**Background**

Hospital and research laboratories count DNA by copying it in repeated heating cycles and measuring how its fluorescence grows. They need a benchtop real-time PCR system for sealed 96-well plates, run from a computer. Instruments often stand side by side under a shelf.

**Goals**

- Hold samples of 20 to 100 µl at any temperature from 4 to 100 °C. The sample holder's peak ramp is at least 2 °C/s, up and down. Once settled, wells agree within 0.5 °C.
- Read five dyes, excited at 470 to 640 nm, in all 96 wells in every cycle. One full reading takes at most 15 s.
- Keep the plate's sealing film at 105 °C so that nothing condenses on it, ready within 10 minutes of a cold start. Press every well into its seat with at least 1 N.
- Load from the front with one hand, using at most 20 N. The plate goes in level and can be lifted straight up by at least 50 mm.
- Let the user reach replaceable parts from the front without taking the housing off.

**Constraints**

- Volume: 1,200 a year. Aim for a works cost below 4,000 euro.
- Size: at most 380 mm wide, 520 mm deep and 550 mm high. The height also holds while loading. At each side 100 mm is free.
- Mass: at most 32 kg, for two people to lift.
- Plates: standard footprint 127.76 x 85.48 mm, 8 x 12 wells of 0.2 ml at 9 mm pitch.
- Supply: 100 to 240 V through a 10 A IEC C14 inlet, at most 800 W. Data by USB-B.
- Surroundings: 15 to 30 °C, indoors. Surfaces near the plate are wiped with water and 70% ethanol.
- Safety: IEC 61010-1.

---

Sizes are in mm. Heights (z) are from the bench.

**What the brief asks of the machine**

The largest working force is the plate clamp. At 1 N a well it must exceed 96 N, and the drive also lifts the thermal unit. The largest power goes into changing the sample block's temperature. The tightest space is the height, because heat comes from below the plate and light from above.

**Getting the plate in under a shelf**

1. **A front drawer, not a lid.** The optics stand 170 above their deck. Raising them 100 for a hand would take a 490 high machine to 590, over the 550 allowed. A drawer with 185 stroke needs no headroom.

2. **A scooped door above the drawer.** The bowed front reaches x = -72, but the open plate's rear edge is at -57, so a plain front would overhang it. The scoop sets the door back to -37 at its lower edge. The plate then clears it by 20 at the middle and 14 at the corners, and rises more than 100 before the scoop closes over it.

3. **Spring out, push in.** An extension spring gives about 12 N with the drawer shut and 3 N with it open. A push-push latch holds it. A one-way damper brakes it: 90 N mm on an 8 mm pinion radius is 11 N at 168 mm/s. The drawer frame is glass-filled PBT, running in acetal guides.

**Pressing 96 wells at once**

4. **The block rises; the cover and optics stay.** Lowering the drawer and cover onto a fixed block would mean moving their guides too, and the distance to the optics would change. Instead a lead-screw motor lifts the thermal unit 24; its block starts 9 below the tube tips. Two pins rise through the drawer, lock it and centre the hot platen.

5. **Springs set the force.** Four springs of 2.9 N/mm press the platen down. They are fitted 10 short of free length and yield 2 more: 4 x 2.9 x 12 = 140 N, or 1.5 N a well. With about 2 kg of lifted parts and friction, the drive sees about 170 N. The motor gives 200 N. The Tr8 x 2 screw has a lead angle of 5.2° and locks itself above a friction of about 0.09.

6. **An 8 thick aluminium bed carries the motor between the walls.** Bending at the motor bore is 170 x 210 / 4 / (34 x 8² / 6) = 25 MPa, which is low even with the bore's notch: 6061-T6 yields at about 240.

**Changing temperature quickly**

7. **A light block on six Peltier modules.** The milled block is about 240 g, or 215 J/K. At 2 °C/s it takes 430 W. Coring between the wells removes 35 g. The modules cover 86 x 122, beyond the 63 x 99 field of well centres, to keep the edge wells warm. Three strings of two take 24 V and 15 A, or 360 W.

8. **Sprung clamping.** Four M5 screws on disc springs, 975 N each, press the modules with 3,900 / 9,600 = 0.41 MPa and follow thermal growth. The block's gasket adds about 0.15 MPa. Gaskets under a PPS retainer keep condensation out.

9. **An extruded sink with ducted air.** Gaps of 3.75 between fins 35.5 high can still be extruded. A 120 mm fan draws room air through the fins and out behind.

**Five colours through one path**

10. **A camera, not a scanning head.** A head stopping 480 times (96 wells, five colours) at 0.1 s each takes 48 s. A camera needs five pictures.

11. **A folded path.** A Fresnel lens of 200 focal length looks straight down the wells. In a straight column the camera's back would stand at 263 + 190 + 29 + 38 = 520, leaving 30 for connector, cable bend and roof. A mirror at 45° turns the path, and the optics end at about 432.

12. **One halogen lamp and a filter wheel.** Five separate sources would each need a driver and an aligned path. The cost aim favours one 75 W lamp, whose light covers all five bands, and five filter sets on a stepper. The price is heat and a lamp that wears out. The lamp therefore sits behind the front door, in a slot with a release lever.

**A housing for 1,200 a year**

13. **Sheet steel behind, mouldings in front.** Walls, panels and deck are 2 mm sheet, laser cut and mostly folded, with no large tools. Of the outer surfaces, only the curved front pays for moulds. The wrap cover is 1.5 mm steel and weighs about 6 kg. Aluminium would save about 4 kg, but the mass limit is met without it and steel costs less.

14. **Heat and voltage kept from the user.** The door opens only with a screwdriver. An interlock switch then signals the controller to cut the lamp, shutter, cover heater and Peltier current. Cut-outs of 115 °C on the block, 85 °C on the sink and 130 °C on the platen act without the processor. The mains fuse is behind the door too, since in the rear inlet it would be out of reach from the front. Its holder is touch-proof and opens with a screwdriver. Its two leads pass the 24 V wiring, so each has a second sleeve, of silicone 0.8 thick, as reinforced insulation. The neutral lead runs about as close and still needs one. The interlock leaves the mains on, so the manual must have the user unplug first and let the lamp cool from up to 250 °C. The interlock must also stop the lift motor, as a hand can then reach the block.

**Making**

- Sheet parts: laser, fold, press in nuts. Holes stay clear of bends, though the hinge bracket's threaded ones by only 1 mm.
- Front parts in PC-ABS and PC, other mouldings in PBT, PPS and acetal: injection moulding, with even walls, and draft on the tall ones.
- Acetal guides: extruded, sawn and machined.
- Block, platen, holder, carriage, bed and optical mounts: milled 6061-T6.
- Heat sink: extruded 6063, sawn and machined.
- Gaskets and light seals: die cut.
- Bought: motors, fans, 600 W supply, Peltier modules, filters, lenses, camera, lamp, fuse holder, damper, push latch, sensors.

**Assembly**

1. Feet, air duct and walls go on the base; the walls already carry guides and supply.
2. The lift enters with its finished thermal unit.
3. Front panel and bezel, then drawer, damper, spring and latch. The latch's slots centre the plate over the block.
4. Heated cover from behind, then deck and Fresnel lens.
5. Optics, hood and controller.
6. Fuse holder from the front, then lamp and door.
7. Rear panel with fans, then the wrap cover.

**Check against the brief**

- 4 to 100 °C, wells within 0.5 °C: to be tested with 20 and 100 µl.
- Ramp of 2 °C/s: to be tested. Heating needs 70 W pumped on top of the 360 W supplied. Cooling needs about 72 W from each module, and is the doubtful direction. Samples of 100 µl add 80 W in all. The modules' curves must cover this before release, or stronger ones be chosen.
- Five dyes, 96 wells: five filter sets are fitted, and the 76 x 112 opening clears the 69 x 105 field. Brightness at the corner wells is to be tested.
- Reading in 15 s: to be tested.
- Film at 105 °C in 10 minutes: to be tested. Without losses, from a 15 °C room, 212 J/K x 90 K / 60 W = 318 s, or 5.3 minutes.
- 1 N in every well: to be tested. The average is 1.5 N, but the evenness is not proven.
- Loading at 20 N: to be tested; estimated 17 N at the latch.
- Level loading, 50 mm straight lift: met, over 100 mm.
- Replaceable parts from the front: met. The lamp and the mains fuse are both behind the front door.
- Works cost: not costed; the parts must be priced before release. The single lamp, steel cover and folded chassis serve it.
- Size: met, 340 x 460 x 490 over the rear screws, of 380 x 520 x 550. Loading adds no height.
- Side room: met. The open door reaches 72 beyond the left side, of 100. Its keyhole is in the right side, so the screwdriver must be under 100 long.
- Mass: met, 28.5 kg of 32.
- Standard plate: met. The nest is 128.4 x 86.2.
- Supply: power met by calculation. 600 W at an assumed 88% efficiency is 680 W of 800, or 6.8 A at 100 V with a power factor of 1. Below 0.68 it would pass 10 A, so the supply must be specified with power-factor correction. A C14 inlet is fitted, and the rear panel has an opening for the controller's USB-B socket, which isn't in the model yet.
- 15 to 30 °C room: to be tested at 30 °C.
- Wiping: the holder lifts out; block and platen are nickel plated and anodised. To be tested.
- IEC 61010-1: to be tested, once the neutral lead has its second sleeve and the interlock stops the lift motor.

**Trade-offs and open points**

- The lift motor has only 30 N in hand over its load. This stays open: the friction is estimated, and may call for a stronger motor.
- The filter wheel is held in place by motor current alone.
- For cleaning, the controller stops the lift at 17, 8.5 turns of the screw above its lower end, so that its pins stay 2 below the platen. Only this count keeps them clear, so a sensor at 17 must be added.

design.py (build123d, millimetres) builds the pieces and their assembly, and ends with product, the parts list, where each made piece names the folder of its shop programs. Its other words: bodies: what moves as one, the first standing still; joins: how the copies of a body hold; joints: a tree, each at 0 in the pose drawn; after: joints that move first; holds_by: the pair that keeps a setting, or hand, or load; stops: copies that meet at the end of a range; couples: gears, screws, belts and cables; followers: pushed along until they touch; springs: their two ends; cables: drawn only; order: each copy with the way it comes from, and how far; show: about six seconds of the product at work; comes_out: pulls right out; bends: pressed aside as the other moves; in_place: wound, tied or threaded where it sits; limbs: a latch, tab or flap that bends as part of its piece; yearly: how many are made in a year; spec: the ratings, loads, sizes and flows of such a product; tolerances: datums, sizes and fits that matter, by piece. Part 1 of 3:

FILE: design.py
"""Real-time PCR system, 96 wells. The front faces -x; x = 0 is the seam between bezel and cover."""
from functools import cache
from math import acos, cos, degrees, pi, radians, sqrt, tan

from build123d import *


# Housing
WIDTH, TOP, BOTTOM, CORNER = 340, 490, 12, 16
COVER_L, COVER_T, SEAM = 378, 1.5, 0.5
NOSE, BOW_R, EDGE_R = 72, 550, 2.5
BROW_Z, BROW_BACK, CHIN_Z, CHIN_BACK, CHIN_RISE = 455, 19, 100, 21, 7
WALL, DRAFT, FINE_DRAFT = 3, 1, 0.6
BEZEL_X, DOOR_X, GAP = -16, -17.5, 1
BAND_Z, BAND_H, DRAWER_W = 154, 45, 232
SCOOP_X, SCOOP_R, SCOOP_TOP = -37, 310, 371
VENTS, VENT_PITCH, VENT_H, RIB_PITCH, RIB_W = 8, 5.8, 2.3, 62, 4
DOOR_VENT_X, DOOR_VENT_Z, CHIN_VENT_Z = -32, 423, 74
KEYHOLE_X, KEYHOLE_Z, KEYHOLE_D = -34.5, 310, 4
DIMPLE_Y, DIMPLE_R, DIMPLE_DEEP = -81, 34, 1.5
RING_Y, KEY_Y = 142, 146
# Button, switches and status lights
KEY_POSTS, KEY_SLEEVES, KEY_SEAT_X, COLLAR_T, SWITCH_TRAVEL, DOOR_PRESS, LIGHT_PITCH, LIGHT_SKIN = 13, (25, 32), -34, 2, 4, 2.2, 10, 1.2
# Chassis
SHEET, LEG, BASE_Z, DECK_Z, BAY_Y, FLANGE_Y, GROMMET_D, SUPPLY_Z = 2, 20, 15, 260, 105, 117, 25, 88
DUCT_X, DUCT_Z, FAN_ZS, FAN_HOLES, GUARD_R, GUARD_W, GUARD_PITCH = 151, 141, (78, 410), 105, 60, 4, 6.5
LINER_X, LINER_W, LINER_Z0, LINER_Z1 = -26.7, 326, 267, 457
HINGE_X, HINGE_Y, HINGE_Z0, HINGE_Z1, HINGE_T, NECK_R, NECK_W, EYE_R, TAIL_L, DOOR_SWING = 13, 157, 272, 452, 4, 41, 15, 5.5, 56, 90
LATCH_REACH, LATCH_T, ARM_T, LATCH_FLEX, BARB, LATCH_TIP, PLAY, WASHER_T = 38, 3, 2.6, 5.5, 3.2, 0.8, 0.5, 1
# Plate and wells: ANSI/SLAS footprint, 0.2 ml cones of 17 degrees
WELL_X, PITCH, ROWS, COLUMNS = 85, 9, 8, 12
PLATE_W, PLATE_L, PLATE_Z, SKIRT_H, TUBE_L = 85.48, 127.76, 169, 8, 21
WELL_D, WELL_DEEP, WELL_ANGLE, WELL_TIP, TIP_DEEP = 5.6, 10, 8.5, 2.6, 11.1
# Drawer
STROKE, OVERTRAVEL, TRAY_X0, TRAY_X1, TRAY_W, TRAY_Z0, TRAY_Z1, TRAY_T = 185, 3, -40, 320, 180, 150, 166, 2.5
TONGUE_W, TONGUE_T, POST_X, POST_Y, POST_D, STOP_D, BUFFER_D, PIN_Z, ANCHOR_X = 197, 3, 312, 86, 7, 6, 12, 173, 16
GUIDE_X, GUIDE_L, GUIDE_W, GUIDE_H, GUIDE_LIP, GROOVE_W, GROOVE_DEEP = 131, 250, 12, 18, 4, 3.4, 6
GUIDE_HOLES, GUIDE_HOLE_Z = (-90, 0, 90), 9
HOLDER_W, HOLDER_L, HOLDER_H, NEST_W, NEST_L, NEST_DEEP, NEST_RELIEF, NEST_NOTCH, KEY_CORNER = 104, 148, 7, 86.2, 128.4, 5, 7, 40, 8
MODULE, PINION_TEETH, DAMPER_X, RACK_Z = 1, 16, 34, 144.5
# Lift and thermal unit
BED_Z, BED_W, BED_T, BED_HOLES, LIFT, LEAD, PILLAR_Y, PILLAR_L = 60, 60, 8, 18, 24, 2, 90, 40
BUSH_D, BUSH_FLANGE, CARRIAGE_T, MOTOR_HOLES, NUT_HOLES = 16, 3, 6, 31, 16
PILOT_D, NUT_BORE, NUT_RELIEF_D, NUT_RELIEF_H, BED_TAP = 22.1, 10.8, 26, 3, 10
SINK_L, SINK_W, SINK_H, SINK_BASE, SINK_FOOT, SINK_SIDE, FINS, FIN_Y, FIN_T, FIN_PITCH = 128, 160, 44, 8, 4, 68, 11, 6.25, 1.5, 5.25
PAD_T, PELTIER, PELTIER_T, AISLE, GASKET_T, SQUEEZED, GLAND_W = 0.2, 40, 3.8, 6, 3, 2.25, 4.8
NOTCH_X, NOTCH_W, NOTCH_L, NOTCH_H, LEADS_D = 24, 10, 17, 5.5, 7
BLOCK_W, BLOCK_L, BLOCK_H, BRIM_W, BRIM_L, BRIM_T = 74, 110, 13.5, 87, 124, 2.5
BOLT_YS, BOLT_TAP, BOLT_DRILL, DISCS_H, DISC_ROOM = (-45, -18, 18, 45), 8.4, 9.8, 4.7, 12
DRY_W, DRY_L, RETAINER_T, LIP_T = 93, 129, 4.5, 3
CORE_D, CORE_DEEP, PROBE_GROOVE, PROBE_T = 5, 9, 3, 1.2
LOCATOR_X, LOCATOR_Y, LOCATOR_D, LOCATOR_H, LOCATOR_COLLAR = -22, 74.5, 4, 32, 6
# Heated cover
LID_Z, LID_BACK, LID_TRAVEL, PLATEN_Z, PLATEN_W, PLATEN_L, PLATEN_T, PLATEN_FLOAT, SIGHT_D = 195, 55, 120, 172, 96, 158, 6, 4, 4.5
TIE_X, TIE_Y, TIE_HOLES, FLAG_H, FELT_T = 49, -50, 8, 28, 3
# Optics
BEAM_Z, OPTIC_X0, OPTIC_X1, OPTIC_Y0, OPTIC_Y1, ROOF_Z = 360, 33, 209, -74, 102, 430
MIRROR_W, MIRROR_L, MIRROR_T, MIRROR_PAD_T, FRESNEL_W, FRESNEL_L, FRESNEL_T = 56, 96, 6, 2, 84, 120, 2
OPTIC_FLANGE, FOAM_T, ROOF_SEAL, SKIRT_SEAL, LENS_D, SHROUD_T = 130, 1.5, 42, 34, 30, 8
COLOURS, FILTER_R, FILTER, WHEEL_D, WHEEL_T, WHEEL_Y, HUB_D, HUB_H, CUBE_MID = 5, 45, 25, 124, 6, 84, 20, 8, 15
SHAFT_D, INDEX_D, INDEX_R, FILTER_SEAT, GLASS_SEAT = 5, 4.6, 58.5, 3.2, 3.3
CAMERA, CAMERA_HOLES, CAMERA_STAND, SHUTTER_R, ARMATURE_Z = 44, 34, 20, 45, 19
TUNNEL_D, TUNNEL_L, TUNNEL_BORE, TUNNEL_STEPS, TUNNEL_FOOT, SPIGOT_D, SPIGOT_H, DIFFUSER_D, DIFFUSER_SEAT = 32, 26, 16, ((33, 5), (26, 15)), 8, 37, 1.5, 20, 2.2
LAMP_D, LAMP_L, LAMP_RIM, LAMP_LIFT, MOUNT_T, SLOT_W, SLOT_L, SLOT_DEEP = 50, 44.5, 3, 58, 11, 51, 40, 2.5
CLIP_T, LEVER_PIVOT, LEVER_W, LEVER_T, LEVER_SWING = 0.5, (22, -27.5), 10, 4, 15
# Controller board and its sockets
BOARD_W, BOARD_L, BOARD_T, BOARD_X, STANDOFF, USB_Y, LIGHTS_W, LIGHTS_L = 130, 200, 1.6, 308, 12, -35, 38, 44
SOCKETS = {"supply": (36, 90), "peltier": (-6, 90), "heater": (-56, 56), "lamp": (-56, 40), "shutter": (-57, 27), "fan 1": (-57, 16), "fan 2": (-57, 5),
           "wheel": (-57, -16), "lift": (-57, -48), "camera": (-57, -74), "block": (58, -79), "sink": (58, -68), "platen": (58, -57), "button": (58, -4),
           "lights": (58, 11), "door": (58, 26), "cut-outs": (-20, 18), **{f"sensor {k + 1}": (-32 + 16 * k, -92) for k in range(5)}}

REAR_X, MID_Z, DECK_TOP = COVER_L - COVER_T - SHEET, (TOP + BOTTOM) / 2, DECK_Z + SHEET
DOOR_Z, SHELF_Z, WALL_Y = BAND_Z + BAND_H / 2 + GAP, BAND_Z - BAND_H / 2 - GAP, BAY_Y + SHEET
CARRIAGE_Z, KEY_TRAVEL = BED_Z + BED_T + BUSH_FLANGE, BEZEL_X - DOOR_X
SINK_TOP, STACK = CARRIAGE_Z + CARRIAGE_T + SINK_H, PELTIER_T + 2 * PAD_T
LIP_Z, LAMP_Y, PINION_Z = STACK + BRIM_T + SQUEEZED, WHEEL_Y - CUBE_MID, RACK_Z - MODULE * PINION_TEETH / 2
DRAWER_BAND, BUTTON_BAND, LIGHT_BAND = (BEZEL_X - OVERTRAVEL - 2 * GAP, 0, DRAWER_W), *[(DOOR_X, s * (DRAWER_W / 2 + GAP + 30), 60) for s in (-1, 1)]
DRAWER_WAY = [(-101, 101, 142, 172.5), *[(y - 6, y + 6, TRAY_Z1, PIN_Z + 7) for y in (-POST_Y, POST_Y)]]
SLOPE_Z, PLUNGER_L = BEAM_Z + (MIRROR_T + MIRROR_PAD_T) * sqrt(2), BEZEL_X - LINER_X - SHEET + DOOR_PRESS
NECK_ZS, YOKE_Y = (HINGE_Z0, HINGE_Z1 - HINGE_T), HINGE_Y - sqrt((NECK_R - NECK_W / 2)**2 - (HINGE_X - LINER_X - SHEET - LEG)**2)
NECK_WAYS = [(z - 3, z + HINGE_T + 3) for z in NECK_ZS]
RIM_RELIEF = (DOOR_X - 2, DOOR_X, HINGE_Y - 14, HINGE_Y + 9, DOOR_Z - GAP, DOOR_Z + WALL + GAP)
# Springs: wire, outside, active coils, free length, fitted length; the drawer's is wound with 1.2 N of initial tension, and lies behind the dimple
SPRINGS = {"drawer": (0.8, 12, 62, 71, POST_X + POST_D / 2 - ANCHOR_X + 2.8), "platen": (1, 8.5, 8, 27, LID_Z - PLATEN_Z - PLATEN_T), "button": (0.7, 10.5, 6, 22, BEZEL_X - COLLAR_T - KEY_SEAT_X)}

BACK, FRONT, LEFT, RIGHT, UP, DOWN = (1, 0, 0), (-1, 0, 0), (0, 1, 0), (0, -1, 0), (0, 0, 1), (0, 0, -1)
STAND, CUT, BOTH = (Align.CENTER, Align.CENTER, Align.MIN), Mode.SUBTRACT, (-1, 1)


def facing(way, *points):
    return [Plane(p, x_dir=LEFT if way[0] else BACK, z_dir=way).location for p in points]


def outside(side, *points):
    """Places (x, z) on the outer face of the right (-1) or left (1) wall."""
    return facing((0, side, 0), *[(x, side * WALL_Y, z) for x, z in points])


def grid(place, dx, dy, nx=2, ny=2):
    return [place * Pos(dx * (i - (nx - 1) / 2), dy * (j - (ny - 1) / 2)) for i in range(nx) for j in range(ny)]


def behind(screws, clamped=SHEET):
    """Where screws come out of the sheet to which they clamp so thick a piece."""
    return [p * Pos(0, 0, -clamped - SHEET) * FLIP for p in screws]


# Where the units stand
FLIP = Rot(180, 0, 0)
AT_BED, AT_CARRIAGE, AT_SINK = Pos(WELL_X, 0, BED_Z), Pos(WELL_X, 0, CARRIAGE_Z), Pos(WELL_X, 0, SINK_TOP)
AT_PLATEN, AT_LID, AT_FRESNEL = Pos(WELL_X, 0, PLATEN_Z), Pos(WELL_X, 0, LID_Z), Pos(WELL_X, 0, DECK_TOP)
AT_CUTOUT, AT_CATCH, AT_CONVERTER = Pos(0, -70, PLATEN_T), Pos(TRAY_X1, 0, DUCT_Z), Pos(115, -100, DECK_TOP)
AT_BOARD, AT_HINGE, AT_TIE = Pos(BOARD_X, 0, DECK_Z + STANDOFF), Pos(HINGE_X, HINGE_Y), Pos(TIE_X, TIE_Y, TONGUE_T)
AT_NOTCH, (AT_SINK_CUTOUT,) = Pos(NOTCH_X, 2 + (NOTCH_L - SINK_W) / 2), facing(RIGHT, (20, -SINK_SIDE, -28))
AT_LEADS, AT_BLOCK_CUTOUT = AT_NOTCH * Pos(0, -4), Pos(0, -8.5, STACK) * FLIP
CUTOUTS = [AT_PLATEN * AT_CUTOUT, AT_SINK * AT_SINK_CUTOUT]
AT_WHEEL, AT_WHEEL_MOTOR = facing(RIGHT, (WELL_X + FILTER_R, WHEEL_Y, BEAM_Z), (WELL_X + FILTER_R, OPTIC_Y1, BEAM_Z))
AT_CAMERA, AT_HOME = facing(LEFT, (WELL_X, OPTIC_Y1, BEAM_Z), (WELL_X + FILTER_R + INDEX_R, OPTIC_Y1, BEAM_Z))
AT_MOUNT = Plane((OPTIC_X0, LAMP_Y, BEAM_Z), RIGHT, FRONT).location
AT_LAMP, AT_LEVER = AT_MOUNT * Pos(0, 0, MOUNT_T - SLOT_DEEP), Pos(*LEVER_PIVOT, MOUNT_T)
AT_SLOPE = Pos(WELL_X, 0, BEAM_Z) * Rot(45, 0, 0)
AT_MIRROR = AT_SLOPE * Pos(0, -8)
OPTIC_ENDS = ((OPTIC_X0, FRONT), (OPTIC_X1, BACK))
OPTIC_FOLDS = [((x - end[0] * SHEET, y, z), out, end, leg) for x, end in OPTIC_ENDS for y, z, out, leg in ((20, DECK_TOP, DOWN, 30), (-13, SLOPE_Z - 13, (0, -1, 1), 18))]
RELIEFS = [Plane(middle, out, Vector(out).cross(Vector(end))).location * Pos(-1.5 * SHEET, SHEET / 2, s * (OPTIC_FLANGE + SHEET) / 2) for middle, out, end, _ in OPTIC_FOLDS for s in BOTH]
AT_TUNNEL, AT_INLET, AT_SPRING = facing(BACK, (OPTIC_X0 + SHEET, LAMP_Y - SHUTTER_R, BEAM_Z), (REAR_X + SHEET, 130, 310), (ANCHOR_X - 2.4, -POST_Y, PIN_Z))
AT_SHUTTER = AT_TUNNEL * Pos(0, 0, TUNNEL_FOOT)
AT_SWITCH, AT_INTERLOCK = SWITCHES = facing(FRONT, (BEZEL_X, -KEY_Y, BAND_Z), (BEZEL_X, -153, 345))
AT_LIGHTS, AT_EARTH, AT_FUSE = facing(FRONT, (BEZEL_X + WALL + BOARD_T, KEY_Y, BAND_Z), (REAR_X, 140, 230), (0, 119, 300))
(AT_SUPPLY,), (AT_DAMPER, AT_ANCHOR) = outside(1, (233, SUPPLY_Z)), outside(-1, (DAMPER_X, PINION_Z), (ANCHOR_X, TRAY_Z1 + 2.8))
FANS = facing(FRONT, *[(REAR_X, 0, z) for z in FAN_ZS])
FEET = grid(Pos(COVER_L / 2, 0, BASE_Z), 300, 192)
GUIDES = [Pos(GUIDE_X, s * BAY_Y, z) * Rot(0, 0, 90 + 90 * s) for s in BOTH for z in (TRAY_Z0, LID_Z)]
LATCHES = [*facing(LEFT, (LINER_X - PLAY + LATCH_REACH, STANDOFF + COVER_T + SEAM - WIDTH / 2, KEYHOLE_Z)), Pos(LATCH_REACH - PLAY, 0, LID_Z + TONGUE_T)]
CUBES = [Rot(0, 0, 180 + k * 360 / COLOURS) * Pos(FILTER_R, 0) for k in range(COLOURS)]
PELTIERS = grid(AT_SINK * Pos(0, 0, PAD_T), PELTIER + AISLE, PELTIER + 1, 2, 3)
LOCATORS, BUSHES = grid(Pos(LOCATOR_X, 0), 0, 2 * LOCATOR_Y, 1), grid(AT_CARRIAGE, 0, 2 * PILLAR_Y, 1)
THERMISTORS = [AT_SINK * Pos(8, 0, STACK + PROBE_GROOVE / 2 - PROBE_T) * Rot(0, 0, 90), AT_SINK * Pos(0, -55, -PROBE_T), AT_PLATEN * Pos(44.5, 0, PLATEN_T)]
# Sensors: drawer shut, heated cover forward, lift down, lift up, wheel home
SENSORS = [*outside(-1, (POST_X, PIN_Z), (WELL_X, LID_Z + FLAG_H - 4), (WELL_X, CARRIAGE_Z + 3), (WELL_X, CARRIAGE_Z + 3 + LIFT)), AT_HOME]
SENSOR_REACH, SENSOR_L = (13, 14, 4, 4, 11), 26
SENSOR_TIPS = [p * Pos(0, 0, -reach) for p, reach in zip(SENSORS, SENSOR_REACH)]
*GROMMETS, AT_DARK_GROMMET = [*outside(-1, (45, 100), (122, 44), (315, 44), (190, 232)), *facing(BACK, (SHEET, KEY_Y, BAND_Z), (OPTIC_X1, 20, 290))]
EARTHS = [AT_EARTH, AT_EARTH * Pos(0, 0, 4.5)]  # the inlet's lead goes on first, under a nut of its own

# Screws: the middle of the face that each head bears on; but for the cover's
BASE_SCREWS = grid(Pos(COVER_L / 2, 0, BASE_Z) * FLIP, 115, 2 * FLANGE_Y, 3)
DECK_SCREWS = grid(Pos(COVER_L / 2, 0, DECK_TOP), 155, 2 * FLANGE_Y, 3)
FRONT_SCREWS = facing(FRONT, *[(0, s * FLANGE_Y, z) for s in BOTH for z in (45, 232)])
REAR_SCREWS = facing(BACK, *[(REAR_X + SHEET, s * FLANGE_Y, z) for s in BOTH for z in (45, 232)], *[(REAR_X + SHEET, s * 70, DUCT_Z + 10) for s in BOTH])
DUCT_SCREWS = grid(Pos(DUCT_X + 12, 0, BASE_Z) * FLIP, 0, 140, 1)
BRACKET_SCREWS = facing(FRONT, (0, 142, HINGE_Z0 + 25), (0, 142, HINGE_Z1 - 25))
YOKE_SCREWS = facing(FRONT, *[(LINER_X, y, z) for y in (102, 122) for z in (HINGE_Z0 + 18, HINGE_Z1 - 18)])
COVER_SCREWS = grid(*facing(BACK, (COVER_L, 0, MID_Z)), 320, 266)
BEZEL_SCREWS = facing(BACK, *[(SHEET, s * 157, z) for s in BOTH for z in (38, 230, 468)])
LINER_SCREWS = facing(BACK, *[(LINER_X + SHEET, s * 140, z) for s in BOTH for z in (292, 385)])
BUTTON_SCREWS = facing(BACK, *[(BEZEL_X + WALL, s * KEY_POSTS - KEY_Y, BAND_Z) for s in BOTH])
LIGHT_SCREWS = grid(AT_LIGHTS * FLIP, 2 * KEY_POSTS, 0, 2, 1)
FASCIA_SCREWS = facing(BACK, *[(TRAY_X0 + TRAY_T, s * 55, 143) for s in BOTH])
GUIDE_SCREWS = facing(RIGHT, *[(x, -SHEET, GUIDE_HOLE_Z) for x in GUIDE_HOLES])
BED_SCREWS = [p for s in BOTH for p in outside(s, *[(WELL_X + e * BED_HOLES, BED_Z + BED_T / 2) for e in BOTH])]
STOP_SCREWS = outside(1, (POST_X - STROKE - POST_D / 2 - BUFFER_D / 2, PIN_Z), (WELL_X + LID_BACK + LID_TRAVEL + STOP_D / 2, LID_Z + TONGUE_T / 2))
OPTIC_SCREWS = grid(Pos((OPTIC_X0 + OPTIC_X1) / 2, 20, DECK_TOP + SHEET), OPTIC_X1 - OPTIC_X0 + 44, 110)
HOOD_SCREWS = grid(AT_SLOPE * Pos((OPTIC_X0 + OPTIC_X1) / 2 - WELL_X, -10, MIRROR_T + MIRROR_PAD_T + SHEET), OPTIC_X1 - OPTIC_X0 + 18, 100)
MIRROR_SCREWS = grid(AT_MIRROR * FLIP, MIRROR_W + 5, 0, 2, 1) + grid(AT_MIRROR * FLIP, 0, MIRROR_L + 5, 1)
HINGE_PINS = [AT_HINGE * Pos(0, 0, HINGE_Z1 - HINGE_T - WASHER_T), AT_HINGE * Pos(0, 0, HINGE_Z0 + HINGE_T + WASHER_T + GAP) * FLIP]
# The same, in the frame of the unit that they hold
SUPPLY_SCREWS, FAN_SCREWS = grid(Pos(0, 0, -SHEET) * FLIP, 150, 50), grid(Pos(0, 0, -SHEET) * FLIP, FAN_HOLES, FAN_HOLES)
MOTOR_SCREWS, NUT_SCREWS = grid(Pos(0, 0, SHEET), MOTOR_HOLES, MOTOR_HOLES), grid(Pos(0, 0, CARRIAGE_T), NUT_HOLES, 0, 2, 1)
SINK_SCREWS, BLOCK_SCREWS = grid(Pos(0, 0, -SINK_H - CARRIAGE_T) * FLIP, 90, 148), [Pos(0, y, -SINK_BASE) * FLIP for y in BOLT_YS]
CLAMP_SCREWS = grid(Pos(0, 0, RETAINER_T), 111, 61.75, 2, 3) + grid(Pos(0, 0, RETAINER_T), 0, 148, 1)
PLATEN_SCREWS, CUTOUT_SCREWS = grid(Pos(0, 0, PLATEN_T), 72, 140), grid(Pos(0, 0, 0.6), 24, 0, 2, 1)
LATCH_SCREWS, CATCH_SCREWS = grid(Pos(0, 0, LATCH_T), 0, 12, 1), grid(Pos(13, 0, 2), 0, 34, 1)
DAMPER_SCREWS, CONVERTER_SCREWS = grid(Pos(0, 0, 2), 30, 0, 2, 1), grid(Pos(0, 0, 2), 86, 0, 2, 1)
FRAME_SCREWS, CUBE_SCREWS = grid(Pos(0, 0, FRESNEL_T + 2), 0, FRESNEL_L + 12, 1), grid(Pos(4, 0, 2.5), 0, 40, 1)
CAMERA_SCREWS, SHUTTER_SCREWS = grid(Pos(0, 0, -SHEET) * FLIP, CAMERA_HOLES, CAMERA_HOLES), grid(Pos(0, 0, -SHEET - TUNNEL_FOOT) * FLIP, 0, 14, 1)
BLADE_SCREWS = grid(Pos(0, 0, ARMATURE_Z + SHEET), 0, 13, 1)
BOARD_SCREWS = grid(Pos(0, 0, BOARD_T), BOARD_W - 12, BOARD_L - 12) + [Pos(x, y, BOARD_T) for x, y in ((59, -18), (17, 92), (-20, 30), (-57, -32))]
# The heads of the lamp mount's screws stop the release lever
MOUNT_SCREWS = [AT_LEVER * Rot(0, 0, a) * Pos(x, -LEVER_W / 2 - 3.5, CLIP_T) for x, a in ((-24, 0), (12, -LEVER_SWING))]
# Clinch nuts M4, by the sheet that they sit in; then M3 and M6
NUTS = {
    **{wall: behind([p for p in BASE_SCREWS + DECK_SCREWS + FRONT_SCREWS + REAR_SCREWS if s * p.position.Y > BAY_Y]) for s, wall in zip(BOTH, ("Right wall", "Left wall"))},
    "Air duct": behind(DUCT_SCREWS + REAR_SCREWS[4:]),
    "Deck": behind(OPTIC_SCREWS + [AT_CONVERTER * p for p in CONVERTER_SCREWS]) + behind([AT_FRESNEL * p for p in FRAME_SCREWS], FRESNEL_T + 2),
    "Rear panel": behind(COVER_SCREWS, COVER_T),
    "Optics housing": behind(HOOD_SCREWS) + behind([AT_MOUNT * p for p in MOUNT_SCREWS], CLIP_T + MOUNT_T),
}
CLINCHED = [(sheet, p) for sheet, places in NUTS.items() for p in places]
DAMPER_NUTS, CATCH_NUTS, STOP_NUTS = behind([AT_DAMPER * p for p in DAMPER_SCREWS]), behind([AT_CATCH * p for p in CATCH_SCREWS]), behind(STOP_SCREWS, 0)


# Features that many pieces share
def slab(x0, x1, y0, y1, z0, z1, mode=Mode.ADD):
    with Locations(((x0 + x1) / 2, (y0 + y1) / 2, (z0 + z1) / 2)):
        Box(abs(x1 - x0), abs(y1 - y0), abs(z1 - z0), mode=mode)


def pad(w, l, z0, z1, r=0, draft=0, at=(Pos(),), mode=Mode.ADD):
    """A rectangle at z0, extruded to z1; draft narrows it on the way."""
    with BuildPart() as one:
        with BuildSketch(Plane((0, 0, z0), BACK, UP if z1 > z0 else DOWN)):
            RectangleRounded(w, l, r) if r else Rectangle(w, l)
        extrude(amount=abs(z1 - z0), taper=draft)
    add([p * one.part for p in at], mode=mode)


def peg(d, z0, z1, draft=0, at=(Pos(),), mode=Mode.ADD):
    """A circle at z0, extruded to z1; draft narrows it on the way."""
    h = abs(z1 - z0)
    with Locations(*[p * Pos(0, 0, z0) * (Pos() if z1 > z0 else FLIP) for p in at]):
        Cone(d / 2, d / 2 - h * tan(radians(draft)), h, align=STAND, mode=mode) if draft else Cylinder(d / 2, h, align=STAND, mode=mode)


def holes(d, places, depth=7):
    peg(d, 0, -depth, at=places, mode=CUT)


def flange(middle, out, up, length, leg=LEG, t=SHEET):
    """Folds an edge at a radius of one thickness, with a relief at each end. middle lies on the outer corner."""
    plane = Plane(middle, out, Vector(out).cross(Vector(up)))
    pad(3 * t, t, -length / 2 - t, length / 2 + t, at=[plane.location * Pos(-1.5 * t, t / 2)], mode=CUT)
    with BuildSketch(plane) as section:
        Polygon((-3 * t, 0), (0, 0), (0, leg), (-t, leg), (-t, t), (-3 * t, t), align=None)
        fillet(section.vertices().sort_by_distance((0, 0))[0], 2 * t)
        fillet(section.vertices().sort_by_distance((-t, t))[0], t)
    extrude(section.sketch, length / 2, both=True)


def wells(z, rows=ROWS, columns=COLUMNS):
    return grid(Pos(0, 0, z), PITCH, PITCH, rows, columns)


# Front mouldings
@cache
def skin(inset):
    """The bowed front with its brow and chin, or the same so far inside."""
    with BuildPart() as body:
        for depth in (0, NOSE + 1):
            side, chin = inset + depth * tan(radians(DRAFT)), inset + depth * tan(radians(CHIN_RISE))
            with BuildSketch(Plane.YZ.offset(-depth)), Locations((0, MID_Z + (chin - side) / 2)):
                Rectangle(WIDTH - 2 * side, TOP - BOTTOM - side - chin)
        loft(ruled=True)
        fillet(body.edges().group_by(Axis.X)[1], CORNER - inset)
        with BuildSketch(Plane.YZ.offset(BOW_R - NOSE)):
            r = BOW_R - inset
            Polygon((0, BOTTOM), (r - CHIN_BACK, BOTTOM), (r, CHIN_Z), (r, BROW_Z), (r - BROW_BACK, TOP), (0, TOP), align=None)
        revolve(axis=Axis((BOW_R - NOSE, 0, 0), UP), revolution_arc=180, mode=Mode.INTERSECT)
        if not inset:
            front = [e for f in body.faces() if f.normal_at().X < -0.5 for e in f.edges()]
            fillet([e for e in front if front.count(e) == 1], EDGE_R)
    return body.part


def zone(x, y, z, w, h):
    """Keeps what lies in front of a rectangle at x."""
    pad(w, h, 0, NOSE + 1, draft=FINE_DRAFT, at=facing(FRONT, (x, y, z)), mode=Mode.INTERSECT)


def grille(x, z):
    """Eight slots that wrap round the sides back to x, and five ribs behind them."""
    reach, slope = NOSE + 1 + x, tan(radians(FINE_DRAFT))
    middle, = facing(BACK, (-NOSE - 1, 0, z))
    pad(WIDTH + 10, VENT_H + 2 * reach * slope, 0, reach, draft=FINE_DRAFT, at=grid(middle, 0, VENT_PITCH, 1, VENTS), mode=CUT)
    with BuildPart() as ribs:
        pad(RIB_W, (VENTS + 1) * VENT_PITCH, 0, NOSE, draft=FINE_DRAFT, at=grid(middle, RIB_PITCH, 0, 5, 1))
        add(skin(WALL - 1), mode=Mode.INTERSECT)
        add(skin(WALL + 3), mode=CUT)
    add(ribs.part)


def bosses(screws, under, body=skin, lead=0.8):
    """Bosses for 4.2 screws, from under the heads to the skin, cored down to the wall."""
    with BuildPart() as posts:
        peg(8, -under, -NOSE, -FINE_DRAFT, screws)
        peg(3.5, -under - lead, -NOSE, FINE_DRAFT, screws, CUT)
        holes(4.4, screws, under + lead)
        add(body(WALL - 1), mode=Mode.INTERSECT)
    add(posts.part)


def shell(body, *sizes):
    add(body(0, *sizes))
    add(body(WALL, *sizes), mode=CUT)


def door_body(inset):
    with BuildPart() as body:
        add(skin(inset))
        zone(DOOR_X, 0, DOOR_Z + inset + TOP / 2, 2 * WIDTH, TOP)
        with BuildSketch(Plane.YZ.offset(SCOOP_X - SCOOP_R)):  # the arched scoop
            with BuildLine():
                r, h = SCOOP_R - NOSE - SCOOP_X - 1, SCOOP_TOP + 3 - DOOR_Z
                ThreePointArc((r + inset, DOOR_Z - h), (SCOOP_R + inset, DOOR_Z), (r + inset, DOOR_Z + h))
                Line((r + inset, DOOR_Z + h), (r + inset, DOOR_Z - h))
            make_face()
        revolve(axis=Axis((SCOOP_X - SCOOP_R, 0, 0), DOWN), revolution_arc=180, mode=CUT)
    return body.part


def make_door():
    with BuildPart() as door:
        shell(door_body)
        grille(DOOR_VENT_X, DOOR_VENT_Z)
        bosses(LINER_SCREWS, SHEET)
        slab(*RIM_RELIEF, CUT)  # the lower rim swings past the bezel's corner
        holes(KEYHOLE_D, facing(RIGHT, (KEYHOLE_X, -WIDTH / 2, KEYHOLE_Z)))
    return door.part


def bezel_body(inset):
    with BuildPart() as body:
        add(skin(inset))
        split(bisect_by=Plane.YZ.offset(BEZEL_X + inset))
        if not inset:
            fillet(body.faces().sort_by(Axis.X)[0].edges(), 1.5)
        with BuildPart():
            add(skin(inset))
            zone(0, 0, (SHELF_Z - inset) / 2, 2 * WIDTH, SHELF_Z - inset)
    return body.part


def make_bezel():
    with BuildPart() as bezel:
        shell(bezel_body)
        grille(BEZEL_X, CHIN_VENT_Z)
        bosses(BEZEL_SCREWS, SHEET, body=bezel_body)
        for opening in DRAWER_WAY:
            slab(BEZEL_X, 0, *opening, CUT)
        slab(BEZEL_X, 0, -143, 148, 188, 460, CUT)  # doorway
        for way in NECK_WAYS:  # goosenecks
            slab(BEZEL_X, 0, 148, HINGE_Y + 4, *way, CUT)
        slab(BEZEL_X, 0, -160, -143, KEYHOLE_Z - 8, KEYHOLE_Z + 8, CUT)  # latch
        slab(BEZEL_X, 0, KEY_Y - 6.5, KEY_Y + 6.5, BAND_Z - 16.5, BAND_Z + 12, CUT)  # status lights
        slab(BEZEL_X, 0, KEY_Y - 12, KEY_Y + 12, BAND_Z + 12, BAND_Z + 21, CUT)  # their resistors and leads
        holes(4.5, LIGHT_SCREWS)
        for post, sleeve in zip(BUTTON_SCREWS, KEY_SLEEVES):  # guide the button, as far as its bowed face allows
            peg(12.4, -WALL, -WALL - sleeve, FINE_DRAFT, [post])
            peg(8.35, 0, -WALL - sleeve, -FINE_DRAFT, [post], CUT)
        holes(8.2, SWITCHES)
    return bezel.part


def band_body(inset, x, y, w):
    with BuildPart() as body:
        add(skin(inset))
        zone(x, y, BAND_Z, w - 2 * inset, BAND_H - 2 * inset)
    return body.part


def on_bow(y):
    """A place on the blue band, z outward and y up."""
    out = Vector(-sqrt(BOW_R**2 - y**2), y, 0)
    return Plane(Vector(BOW_R - NOSE, 0, BAND_Z) + out, Vector(UP).cross(out), out)


def make_drawer_front():
    with BuildPart() as front:
        shell(band_body, *DRAWER_BAND)
        with Locations(on_bow(DIMPLE_Y).offset(DIMPLE_R - DIMPLE_DEEP).origin):
            Sphere(DIMPLE_R, rotation=(0, 0, 180), mode=CUT)
        bosses(FASCIA_SCREWS, TRAY_T)
    return front.part


def make_power_button():
    with BuildPart() as button:
        shell(band_body, *BUTTON_BAND)
        with BuildPart():  # a cross of ribs seats the spring and presses the switch
            cross = [p * Rot(0, 0, a) for p in facing(BACK, (-NOSE, -KEY_Y, BAND_Z)) for a in (0, 90)]
            pad(2.6, 14, 0, NOSE + KEY_SEAT_X, draft=FINE_DRAFT, at=cross[:1])
            pad(2.6, 9, 0, NOSE + BEZEL_X - PLUNGER_L, draft=FINE_DRAFT, at=cross)
            add(band_body(WALL - 1, *BUTTON_BAND), mode=Mode.INTERSECT)
        bosses(BUTTON_SCREWS, 0, lead=3)
        with BuildSketch(on_bow(-RING_Y)):  # the finger's ring and bar
            Circle(9)
            Circle(7.4, mode=CUT)
            with Locations((0, 7)):
                Rectangle(5.5, 6, mode=CUT)
                SlotOverall(9, 1.8, rotation=90)
        extrude(amount=-0.6, mode=CUT)
    return button.part


def make_indicator_panel():
    with BuildPart() as panel:
        shell(band_body, *LIGHT_BAND)
        bosses(LIGHT_SCREWS, WALL + BOARD_T)
        with BuildPart():  # a cell leads each light to its own thin place in the face
            pad(LIGHT_PITCH + LIGHT_SKIN, 3 * LIGHT_PITCH + LIGHT_SKIN, BOARD_T + GAP, NOSE, draft=-FINE_DRAFT, at=[AT_LIGHTS])
            add(skin(WALL - 1), mode=Mode.INTERSECT)
        with BuildPart(mode=CUT):
            pad(LIGHT_PITCH - LIGHT_SKIN, LIGHT_PITCH - LIGHT_SKIN, BOARD_T + GAP, NOSE, 1.5, FINE_DRAFT, grid(AT_LIGHTS, 0, LIGHT_PITCH, 1, 3))
            add(skin(LIGHT_SKIN), mode=Mode.INTERSECT)
    return panel.part


# Sheet metal
def make_cover():
    with BuildPart() as cover:
        middle = facing(BACK, (0, 0, MID_Z))
        pad(WIDTH, TOP - BOTTOM, SEAM, COVER_L, CORNER, at=middle)
        pad(WIDTH - 2 * COVER_T, TOP - BOTTOM - 2 * COVER_T, SEAM, COVER_L, CORNER - COVER_T, at=middle, mode=CUT)
        slab(0, COVER_L, -148, 148, 0, MID_Z, CUT)  # open underneath
        for s in BOTH:
            flange((COVER_L, s * WIDTH / 2, MID_Z), BACK, (0, -s, 0), TOP - BOTTOM - 2 * CORNER - 2 * COVER_T, 18, COVER_T)
        holes(5, COVER_SCREWS)
    return cover.part


def make_base():
    with BuildPart() as base:
        slab(SHEET + SEAM, REAR_X - SEAM, -155, 155, BASE_Z, BASE_Z + SHEET)
        fillet(base.edges().filter_by(Axis.Z), 3)
        holes(5, BASE_SCREWS + DUCT_SCREWS)
        holes(6.4, [p * FLIP for p in FEET])
    return base.part


def make_wall(side):
    x0, x1, y, z0, z1 = SHEET, REAR_X, side * BAY_Y, BASE_Z + SHEET, DECK_Z
    with BuildPart() as wall:
        slab(x0, x1, y, side * WALL_Y, z0, z1)
        for z, out in ((z0, DOWN), (z1, UP)):
            flange(((x0 + x1) / 2, y, z), out, (0, side, 0), x1 - x0 - 30)
        for x, out in ((x0, FRONT), (x1, BACK)):
            flange((x, y, (z0 + z1) / 2), out, (0, side, 0), z1 - z0 - 30)
        holes(5.4, NUTS["Right wall"] + NUTS["Left wall"])
        holes(8.75, STOP_NUTS)
        holes(4.5, BED_SCREWS + [g * p for g in GUIDES for p in GUIDE_SCREWS] + [AT_SUPPLY * p for p in SUPPLY_SCREWS])
        if side < 0:
            holes(4.2, DAMPER_NUTS)
            holes(4, [AT_ANCHOR])
            holes(20, [AT_DAMPER])
            holes(5, SENSORS)
            holes(GROMMET_D, GROMMETS)
    return wall.part


def panel_blank(x, inward, side_length):
    """An end panel that fits inside the cover, folded inward at its top and sides."""
    w, top = WIDTH - 2 * (COVER_T + SEAM), TOP - COVER_T - SEAM
    pad(w, top - BASE_Z, 0, SHEET, CORNER - COVER_T - SEAM, at=facing(inward, (x, 0, (top + BASE_Z) / 2)))
    flange((x, 0, top), UP, inward, 280)
    for s in BOTH:
        flange((x, s * w / 2, MID_Z), (0, s, 0), inward, side_length)


def make_front_panel():
    with BuildPart() as panel:
        panel_blank(0, BACK, 410)
        for y0, y1, z0, z1 in (*DRAWER_WAY, (-90, 90, LID_Z + TONGUE_T - GAP, 254), (-2, 104, 312, 430), (-159.5, -149.5, KEYHOLE_Z - 8, KEYHOLE_Z + 8),
                               *[(HINGE_Y - TAIL_L + 4, HINGE_Y + 3, *way) for way in NECK_WAYS]):  # drawer, heated cover, lamp, latch, hinges
            pad(y1 - y0, z1 - z0, 0, SHEET, 1.5, at=facing(BACK, (0, (y0 + y1) / 2, (z0 + z1) / 2)), mode=CUT)
        low, supply, high = facing(BACK, (0, 0, 85), (0, 142, SUPPLY_Z), (0, -75, 420))
        pad(7, 80, 0, SHEET, 3, at=grid(low, 11, 0, 18, 1) + grid(supply, 11, 0, 3, 1), mode=CUT)
        pad(7, 60, 0, SHEET, 3, at=grid(high, 11, 0, 11, 1), mode=CUT)
        holes(4.8, FRONT_SCREWS + BEZEL_SCREWS + BRACKET_SCREWS)
        holes(4.2, [LATCHES[0] * p for p in LATCH_SCREWS], 20)
        holes(13, SWITCHES, 20)
        pad(13, 12, 0, -SHEET, 5.85, at=[AT_FUSE], mode=CUT)  # its flats keep the fuse holder from turning
        holes(GROMMET_D, GROMMETS)
    return panel.part


def make_rear_panel():
    with BuildPart() as panel:
        panel_blank(REAR_X + SHEET, FRONT, 230)
        for k in range(-8, 9):  # finger guards
            length = round(sqrt(GUARD_R**2 - (k * GUARD_PITCH)**2))
            pad(GUARD_W, length - GUARD_W, 0, -SHEET, 1.5, at=[p * Pos(k * GUARD_PITCH, s * length / 2) for p in FANS for s in BOTH], mode=CUT)
        pad(GUARD_W, 60, 0, SHEET, 1.5, at=grid(*facing(BACK, (REAR_X, 138.5, SUPPLY_Z + 4)), GUARD_PITCH, 64, 4), mode=CUT)  # air for the supply
        pad(27.5, 47.5, 0, -SHEET, 1, at=[AT_INLET], mode=CUT)  # IEC 60320 C14
        pad(15, 14, 0, SHEET, 1, at=facing(BACK, (REAR_X, USB_Y, DECK_Z + STANDOFF + 7)), mode=CUT)  # USB-B
        holes(4.8, REAR_SCREWS)
        holes(5.5, [f * p for f in FANS for p in FAN_SCREWS])
        holes(5.4, NUTS["Rear panel"])
        holes(4, [AT_EARTH])
    return panel.part


def make_deck():
    with BuildPart() as deck:
        slab(SHEET + SEAM, REAR_X - SEAM, -BAY_Y - LEG, BAY_Y + LEG, DECK_Z, DECK_TOP)
        fillet(deck.edges().filter_by(Axis.Z), 3)
        pad(FRESNEL_W - 8, FRESNEL_L - 8, 0, -SHEET, 3, at=[AT_FRESNEL], mode=CUT)
        holes(5, DECK_SCREWS)
        holes(5.4, NUTS["Deck"])
        holes(4.2, [AT_BOARD * p for p in BOARD_SCREWS], 20)
    return deck.part


def make_air_duct():
    w = 2 * (BAY_Y - SEAM)
    with BuildPart() as duct:
        slab(DUCT_X, REAR_X, -w / 2, w / 2, DUCT_Z - SHEET, DUCT_Z)
        flange((DUCT_X, 0, DUCT_Z), FRONT, DOWN, w, DUCT_Z - BASE_Z - SHEET)
        flange((DUCT_X, 0, BASE_Z + SHEET), DOWN, BACK, w)
        flange((REAR_X, 0, DUCT_Z - SHEET), BACK, UP, w)
        pad(2 * (SINK_SIDE - SINK_FOOT), 32, 0, SHEET, 2, at=facing(BACK, (DUCT_X, 0, SINK_TOP + LIFT - SINK_H + 16)), mode=CUT)  # faces the raised fins
        holes(5.4, NUTS["Air duct"])
        holes(4.2, CATCH_NUTS)
    return duct.part


def make_door_liner():
    with BuildPart() as liner:
        slab(LINER_X, LINER_X + SHEET, -LINER_W / 2, LINER_W / 2, LINER_Z0, LINER_Z1)
        for z, out in ((LINER_Z0, DOWN), (LINER_Z1, UP)):
            flange((LINER_X, 0, z), out, BACK, 2 * YOKE_Y)
        keeper, vents = facing(BACK, (LINER_X, LATCHES[0].position.Y - GAP + 3.75, KEYHOLE_Z), (LINER_X, -30, 420))
        pad(7.5, 16, 0, SHEET, 1, at=[keeper], mode=CUT)  # its far edge stops the latch
        pad(52, 40, 0, SHEET, 3, at=grid(vents, 60, 0, 4, 1), mode=CUT)
        holes(5.5, LINER_SCREWS)
        holes(4.8, YOKE_SCREWS)
    return liner.part


def make_hinge_yoke():
    x, y = LINER_X + SHEET, 94
    with BuildPart() as yoke:
        slab(x, x + HINGE_T, y, YOKE_Y, HINGE_Z0, HINGE_Z1)
        for z, out in ((HINGE_Z0, DOWN), (HINGE_Z1, UP)):
            flange((x, (y + YOKE_Y) / 2, z), out, BACK, YOKE_Y - y, t=HINGE_T)
        with BuildSketch(*[Plane((HINGE_X, HINGE_Y, z)) for z in NECK_ZS]):  # goosenecks
            Circle(NECK_R + NECK_W / 2)
            Circle(NECK_R - NECK_W / 2, mode=CUT)
            root, stop = x + LEG - HINGE_X, SHEET - HINGE_X
            Polygon((0, 0), (root, 0), (root, -60), (60, -60), align=None, mode=Mode.INTERSECT)
            with Locations(Rot(0, 0, -45) * Pos(NECK_R / 2 + 2, 0)):
                SlotCenterToCenter(NECK_R - 4, NECK_W)
            Circle(EYE_R)
            Polygon((0, EYE_R), (0, 0), (-stop, stop), (TAIL_L, stop), (TAIL_L, stop + 7), align=None)  # the tail stops the door on the front panel
            Circle(2.6, mode=CUT)
        extrude(amount=HINGE_T)
        holes(4, YOKE_SCREWS)
    return yoke.part


def make_hinge_bracket():
    z1, z0 = (p.position.Z for p in HINGE_PINS)
    with BuildPart() as bracket:
        slab(SHEET, SHEET + HINGE_T, 134, 164, z0, z1)
        for z, out in ((z0, DOWN), (z1, UP)):
            flange((SHEET, 149, z), out, BACK, 30, t=HINGE_T)
        holes(4, BRACKET_SCREWS + HINGE_PINS)
    return bracket.part


def make_latch():
    with BuildPart() as latch:
        pad(10, 22, 0, LATCH_T, 2)
        with BuildSketch(Plane.XZ):
            x = -LATCH_REACH
            Polygon((0, 0), (0, ARM_T), (x - 11, ARM_T), (x - 11, ARM_T - LATCH_TIP), (x - 1, -BARB), (x, -BARB), (x, 0), align=None)  # the ramp runs to the tip
        extrude(amount=6, both=True)
        holes(3.4, LATCH_SCREWS)
    return latch.part


# Drawer
def holder_outline(play=0):
    """One corner is cut, at A1, so that the holder seats one way only."""
    with BuildSketch() as outline:
        corners = Rectangle(HOLDER_W + play, HOLDER_L + play).vertices().sort_by_distance((HOLDER_W, HOLDER_L))
        fillet(corners[1:], 5)
        chamfer(outline.vertices().sort_by_distance(corners[0])[0], KEY_CORNER)
    return outline.sketch


def locator_ways():
    """The locating pins rise through the frame, which locks the drawer, and pass under its rear wall."""
    with BuildPart() as slots:
        pad(LOCATOR_D + 4, 10, TRAY_Z1, TRAY_Z1 - HOLDER_H - TRAY_T, 1.5, 3, [Pos(WELL_X, 0) * p for p in LOCATORS])
    with BuildPart() as notches:
        pad(8, 8, TRAY_Z0, TRAY_Z0 + 5, draft=3, at=grid(Pos(TRAY_X1, 0), 0, 2 * LOCATOR_Y, 1))
    return slots.part, notches.part


def make_drawer_frame():
    length, middle, well = TRAY_X1 - TRAY_X0, [Pos((TRAY_X0 + TRAY_X1) / 2, 0)], [Pos(WELL_X, 0)]
    under, seat, root = TRAY_Z1 - TRAY_T, TRAY_Z1 - HOLDER_H, RACK_Z + 1.25 * MODULE
    with BuildPart() as frame:
        pad(length, TONGUE_W, TRAY_Z0, TRAY_Z0 + TONGUE_T, 3, at=middle)
        pad(length, TRAY_W, TRAY_Z0 + TONGUE_T, TRAY_Z1, 4, DRAFT, middle)
        pad(length - 2 * TRAY_T, TRAY_W - 2 * TRAY_T, TRAY_Z0, under, 1.5, DRAFT, middle, CUT)
        pad(1.8, TRAY_W - 3, under, TRAY_Z0 + 5, draft=DRAFT, at=[Pos(x, 0) for x in (0, 170, 220, 270)])  # ribs
        pad(HOLDER_W + 6, HOLDER_L + 6, under, seat - TRAY_T, 7, DRAFT, well)
        extrude(Pos(WELL_X, 0, TRAY_Z1) * holder_outline(0.8), -HOLDER_H, taper=DRAFT, mode=CUT)
        pad(HOLDER_W - 0.6, HOLDER_L - 7, seat, seat - TRAY_T, KEY_CORNER, at=well, mode=CUT)
        add(locator_ways(), mode=CUT)
        posts = grid(Pos(POST_X, 0), 0, 2 * POST_Y, 1)  # stop and spring posts
        peg(POST_D + 0.1, TRAY_Z1, PIN_Z + 6, FINE_DRAFT, posts)
        peg(3, PIN_Z + 6, TRAY_Z1, FINE_DRAFT, posts, CUT)
        pad(TRAY_T, 12, TRAY_Z0, DUCT_Z + 2.5, draft=FINE_DRAFT, at=[Pos(TRAY_X1 - TRAY_T / 2, 0)])  # strike
        pad(TRAY_T, 130, TRAY_Z0, 137, draft=FINE_DRAFT, at=[Pos(TRAY_X0 + TRAY_T / 2, 0)])  # carries the front
        peg(9, 0, -TRAY_T, at=FASCIA_SCREWS)
        holes(4.8, FASCIA_SCREWS)
        rack = Pos(DAMPER_X + 23 * pi * MODULE, -TRAY_W / 2)
        pad(248, 4.2, TRAY_Z0, root, draft=DRAFT, at=[rack])
        with BuildSketch(Plane.XZ.offset(TRAY_W / 2)), Locations((rack.position.X, root)), GridLocations(pi * MODULE, 0, 78, 1):
            Trapezoid(2.35 * MODULE, 2.25 * MODULE, 70, rotation=180, align=(Align.CENTER, Align.MIN))
        extrude(amount=2, both=True)
    return frame.part

def make_guide():  # the groove gets a dry PTFE lubricant at assembly
    with BuildPart() as guide:
        slab(-GUIDE_L / 2, GUIDE_L / 2, 0, GUIDE_W, -GUIDE_LIP, GUIDE_H - GUIDE_LIP)
        slab(-GUIDE_L / 2, GUIDE_L / 2, GUIDE_W - GROOVE_DEEP, GUIDE_W, 0, GROOVE_W, CUT)
        holes(3.3, GUIDE_SCREWS, GUIDE_W + SHEET)
    return guide.part


def make_plate_holder():
    with BuildPart() as holder:
        extrude(holder_outline(), HOLDER_H)
        peg(LOCATOR_D + 6, 0, HOLDER_H, at=LOCATORS, mode=CUT)
        pad(NEST_W, NEST_L, HOLDER_H, HOLDER_H - NEST_DEEP, mode=CUT)  # SBS nest
        pad(NEST_W + 2, NEST_L + 2, HOLDER_H, HOLDER_H - 1, 3, 45, mode=CUT)
        holes(NEST_RELIEF, grid(Pos(0, 0, HOLDER_H), NEST_W - 3, NEST_L - 3), NEST_DEEP)
        pad(HOLDER_W, NEST_NOTCH, HOLDER_H, HOLDER_H - NEST_DEEP, mode=CUT)  # finger notches
        pad(BLOCK_W + 4, BLOCK_L + 8, 0, HOLDER_H, 4.5, mode=CUT)
        holes(3, [Pos(NEST_W / 2 - 10, NEST_L / 2 + 5.5, HOLDER_H)])  # marks A1
    return holder.part


# Lift and thermal unit
def make_lift_bed():
    with BuildPart() as bed:
        pad(BED_W, 2 * BAY_Y, 0, BED_T, 2)
        peg(PILOT_D, 0, BED_T, mode=CUT)  # NEMA 17 pilot
        peg(NUT_RELIEF_D, BED_T, BED_T - NUT_RELIEF_H, mode=CUT)
        peg(3.4, -SHEET, BED_T, at=MOTOR_SCREWS, mode=CUT)
        peg(6.5, SHEET, BED_T, at=MOTOR_SCREWS, mode=CUT)
        holes(8, grid(Pos(0, 0, BED_T), 0, 2 * PILLAR_Y, 1), BED_T)
        holes(4, [AT_BED.inverse() * p for p in BED_SCREWS], SHEET + BED_TAP)
        holes(3.3, [AT_BED.inverse() * p for p in BED_SCREWS], SHEET + BED_TAP + 3)
    return bed.part


def make_carriage():
    with BuildPart() as carriage:
        with BuildSketch() as plan:
            Rectangle(SINK_L, SINK_W)
            Rectangle(30, 2 * PILLAR_Y + 24)
            fillet(plan.vertices(), 9)
        extrude(amount=CARRIAGE_T)
        holes(BUSH_D, grid(Pos(0, 0, CARRIAGE_T), 0, 2 * PILLAR_Y, 1))
        peg(NUT_BORE, 0, CARRIAGE_T, mode=CUT)
        holes(3.4, NUT_SCREWS)
        holes(4.5, [Pos(0, 0, CARRIAGE_T + SINK_H) * p for p in SINK_SCREWS])
    return carriage.part


def make_slotted_bush():  # keeps the carriage from turning, and lets it grow along y
    with BuildPart() as bush:
        pad(22, 22, -BUSH_FLANGE, 0, 3)
        peg(BUSH_D + 0.04, 0, PILLAR_L - LIFT - BUSH_FLANGE)
        with BuildSketch():
            SlotOverall(11.2, 10.06, rotation=90)
        extrude(amount=PILLAR_L, both=True, mode=CUT)
    return bush.part


def sink_section():
    with BuildSketch() as section:
        with Locations((0, -SINK_BASE / 2)):
            Rectangle(SINK_W, SINK_BASE)
        for s in BOTH:
            with Locations(*[(s * (FIN_Y + k * FIN_PITCH), -SINK_H / 2) for k in range(FINS)]):
                SlotOverall(SINK_H - 1, FIN_T, rotation=90)
            with Locations((s * (SINK_SIDE - SINK_FOOT / 2), -SINK_H / 2)):
                Rectangle(SINK_FOOT, SINK_H)
            with Locations((s * (SINK_W / 2 + SINK_SIDE) / 2, SINK_FOOT / 2 - SINK_H)):
                Rectangle(SINK_W / 2 - SINK_SIDE, SINK_FOOT)
    return section.sketch


def make_heat_sink():
    with BuildPart() as sink:
        extrude(Plane.YZ * sink_section(), SINK_L / 2, both=True)
        with BuildPart(mode=CUT):  # the gasket's groove
            pad(DRY_W - 1 + 2 * GLAND_W, DRY_L - 1 + 2 * GLAND_W, 0, -SQUEEZED, 2 + GLAND_W)
            pad(DRY_W - 1, DRY_L - 1, 0, -SQUEEZED, 2, mode=CUT)
        pad(NOTCH_W, NOTCH_L, 0, -NOTCH_H, 2.5, at=[AT_NOTCH], mode=CUT)  # the leads are potted here, under the gasket
        holes(LEADS_D, [AT_LEADS], SINK_BASE)
        pad(3.2, 12, 0, 2, 1.55, at=[AT_SINK.inverse() * THERMISTORS[1]], mode=CUT)
        holes(5.3, BLOCK_SCREWS, SINK_BASE)
        peg(DISC_ROOM, 0, SINK_H, at=BLOCK_SCREWS, mode=CUT)
        holes(LOCATOR_D - 0.02, LOCATORS, SINK_BASE)
        holes(4, CLAMP_SCREWS + SINK_SCREWS, SINK_BASE + RETAINER_T)
        holes(3, [AT_SINK_CUTOUT * p for p in CUTOUT_SCREWS])
    return sink.part


def make_block():
    bolts = [Pos(0, y) * FLIP for y in BOLT_YS]
    cores = [p for p in wells(BLOCK_H, ROWS - 1, COLUMNS - 1) if p.position.X or p.position.Y not in BOLT_YS]
    with BuildPart() as block:
        pad(BRIM_W, BRIM_L, 0, BRIM_T, 3)
        pad(BLOCK_W, BLOCK_L, BRIM_T, BLOCK_H, 4)
        peg(WELL_D, 0, -WELL_DEEP, WELL_ANGLE, wells(BLOCK_H), CUT)  # tube 0.2 hole
        holes(WELL_TIP, wells(BLOCK_H), TIP_DEEP)
        holes(CORE_D, cores, CORE_DEEP)  # less metal to heat
        holes(5, bolts, BOLT_TAP)  # four sprung screws, between the wells, clamp the modules with 3.9 kN
        holes(4.2, bolts, BOLT_DRILL)
        pad(BRIM_W, PROBE_GROOVE, 0, PROBE_GROOVE / 2, mode=CUT)  # for the thermistor and the cut-out's leads
    return block.part


def make_lead_potting():
    with BuildPart() as potting:
        pad(NOTCH_W, NOTCH_L, -NOTCH_H, -SQUEEZED, 2.5, at=[AT_NOTCH])
        peg(LEADS_D, -SINK_BASE, -NOTCH_H, at=[AT_LEADS])
    return potting.part


def make_retainer():
    with BuildPart() as retainer:
        pad(SINK_L, SINK_W, 0, RETAINER_T, 4, DRAFT)  # seats on the sink, which sets the squeeze of both gaskets
        pad(DRY_W + 7.5, DRY_L + 9, RETAINER_T, LIP_Z + LIP_T, 5, DRAFT)
        pad(DRY_W, DRY_L, 0, LIP_Z, 2.5, DRAFT, mode=CUT)
        pad(BLOCK_W + 0.6, BLOCK_L + 0.6, LIP_Z, LIP_Z + LIP_T, 4, mode=CUT)
        holes(4.8, CLAMP_SCREWS + [Pos(0, 0, RETAINER_T) * p for p in LOCATORS])
        peg(LOCATOR_COLLAR + 0.8, 0, COLLAR_T + 0.2, DRAFT, LOCATORS, CUT)  # shuts the pins' collars in
    return retainer.part


def make_block_gasket():  # 50 Shore A; it seals, and holds the block's brim down with 1.4 kN
    with BuildPart() as gasket:
        pad(BLOCK_W + 10, BLOCK_L + 0.6 + 2 * GASKET_T, 0, GASKET_T, 3)
        pad(BLOCK_W + 0.6, BLOCK_L + 0.6, 0, GASKET_T, 4, mode=CUT)
    return gasket.part


def make_sink_gasket():  # 30 Shore A
    with BuildPart() as gasket:
        pad(DRY_W + 2 * GASKET_T, DRY_L + 2 * GASKET_T, 0, GASKET_T, 5.5)
        pad(DRY_W, DRY_L, 0, GASKET_T, 2.5, mode=CUT)
    return gasket.part


# Heated cover
def latch_room():
    """The room under the finger that keeps the latch from being bent too far."""
    with BuildPart() as room:
        pad(8, 11, 0, TONGUE_T + ARM_T + 3.4, draft=3, at=[Pos(SHEET - WELL_X + 3, 2)])
    return room.part
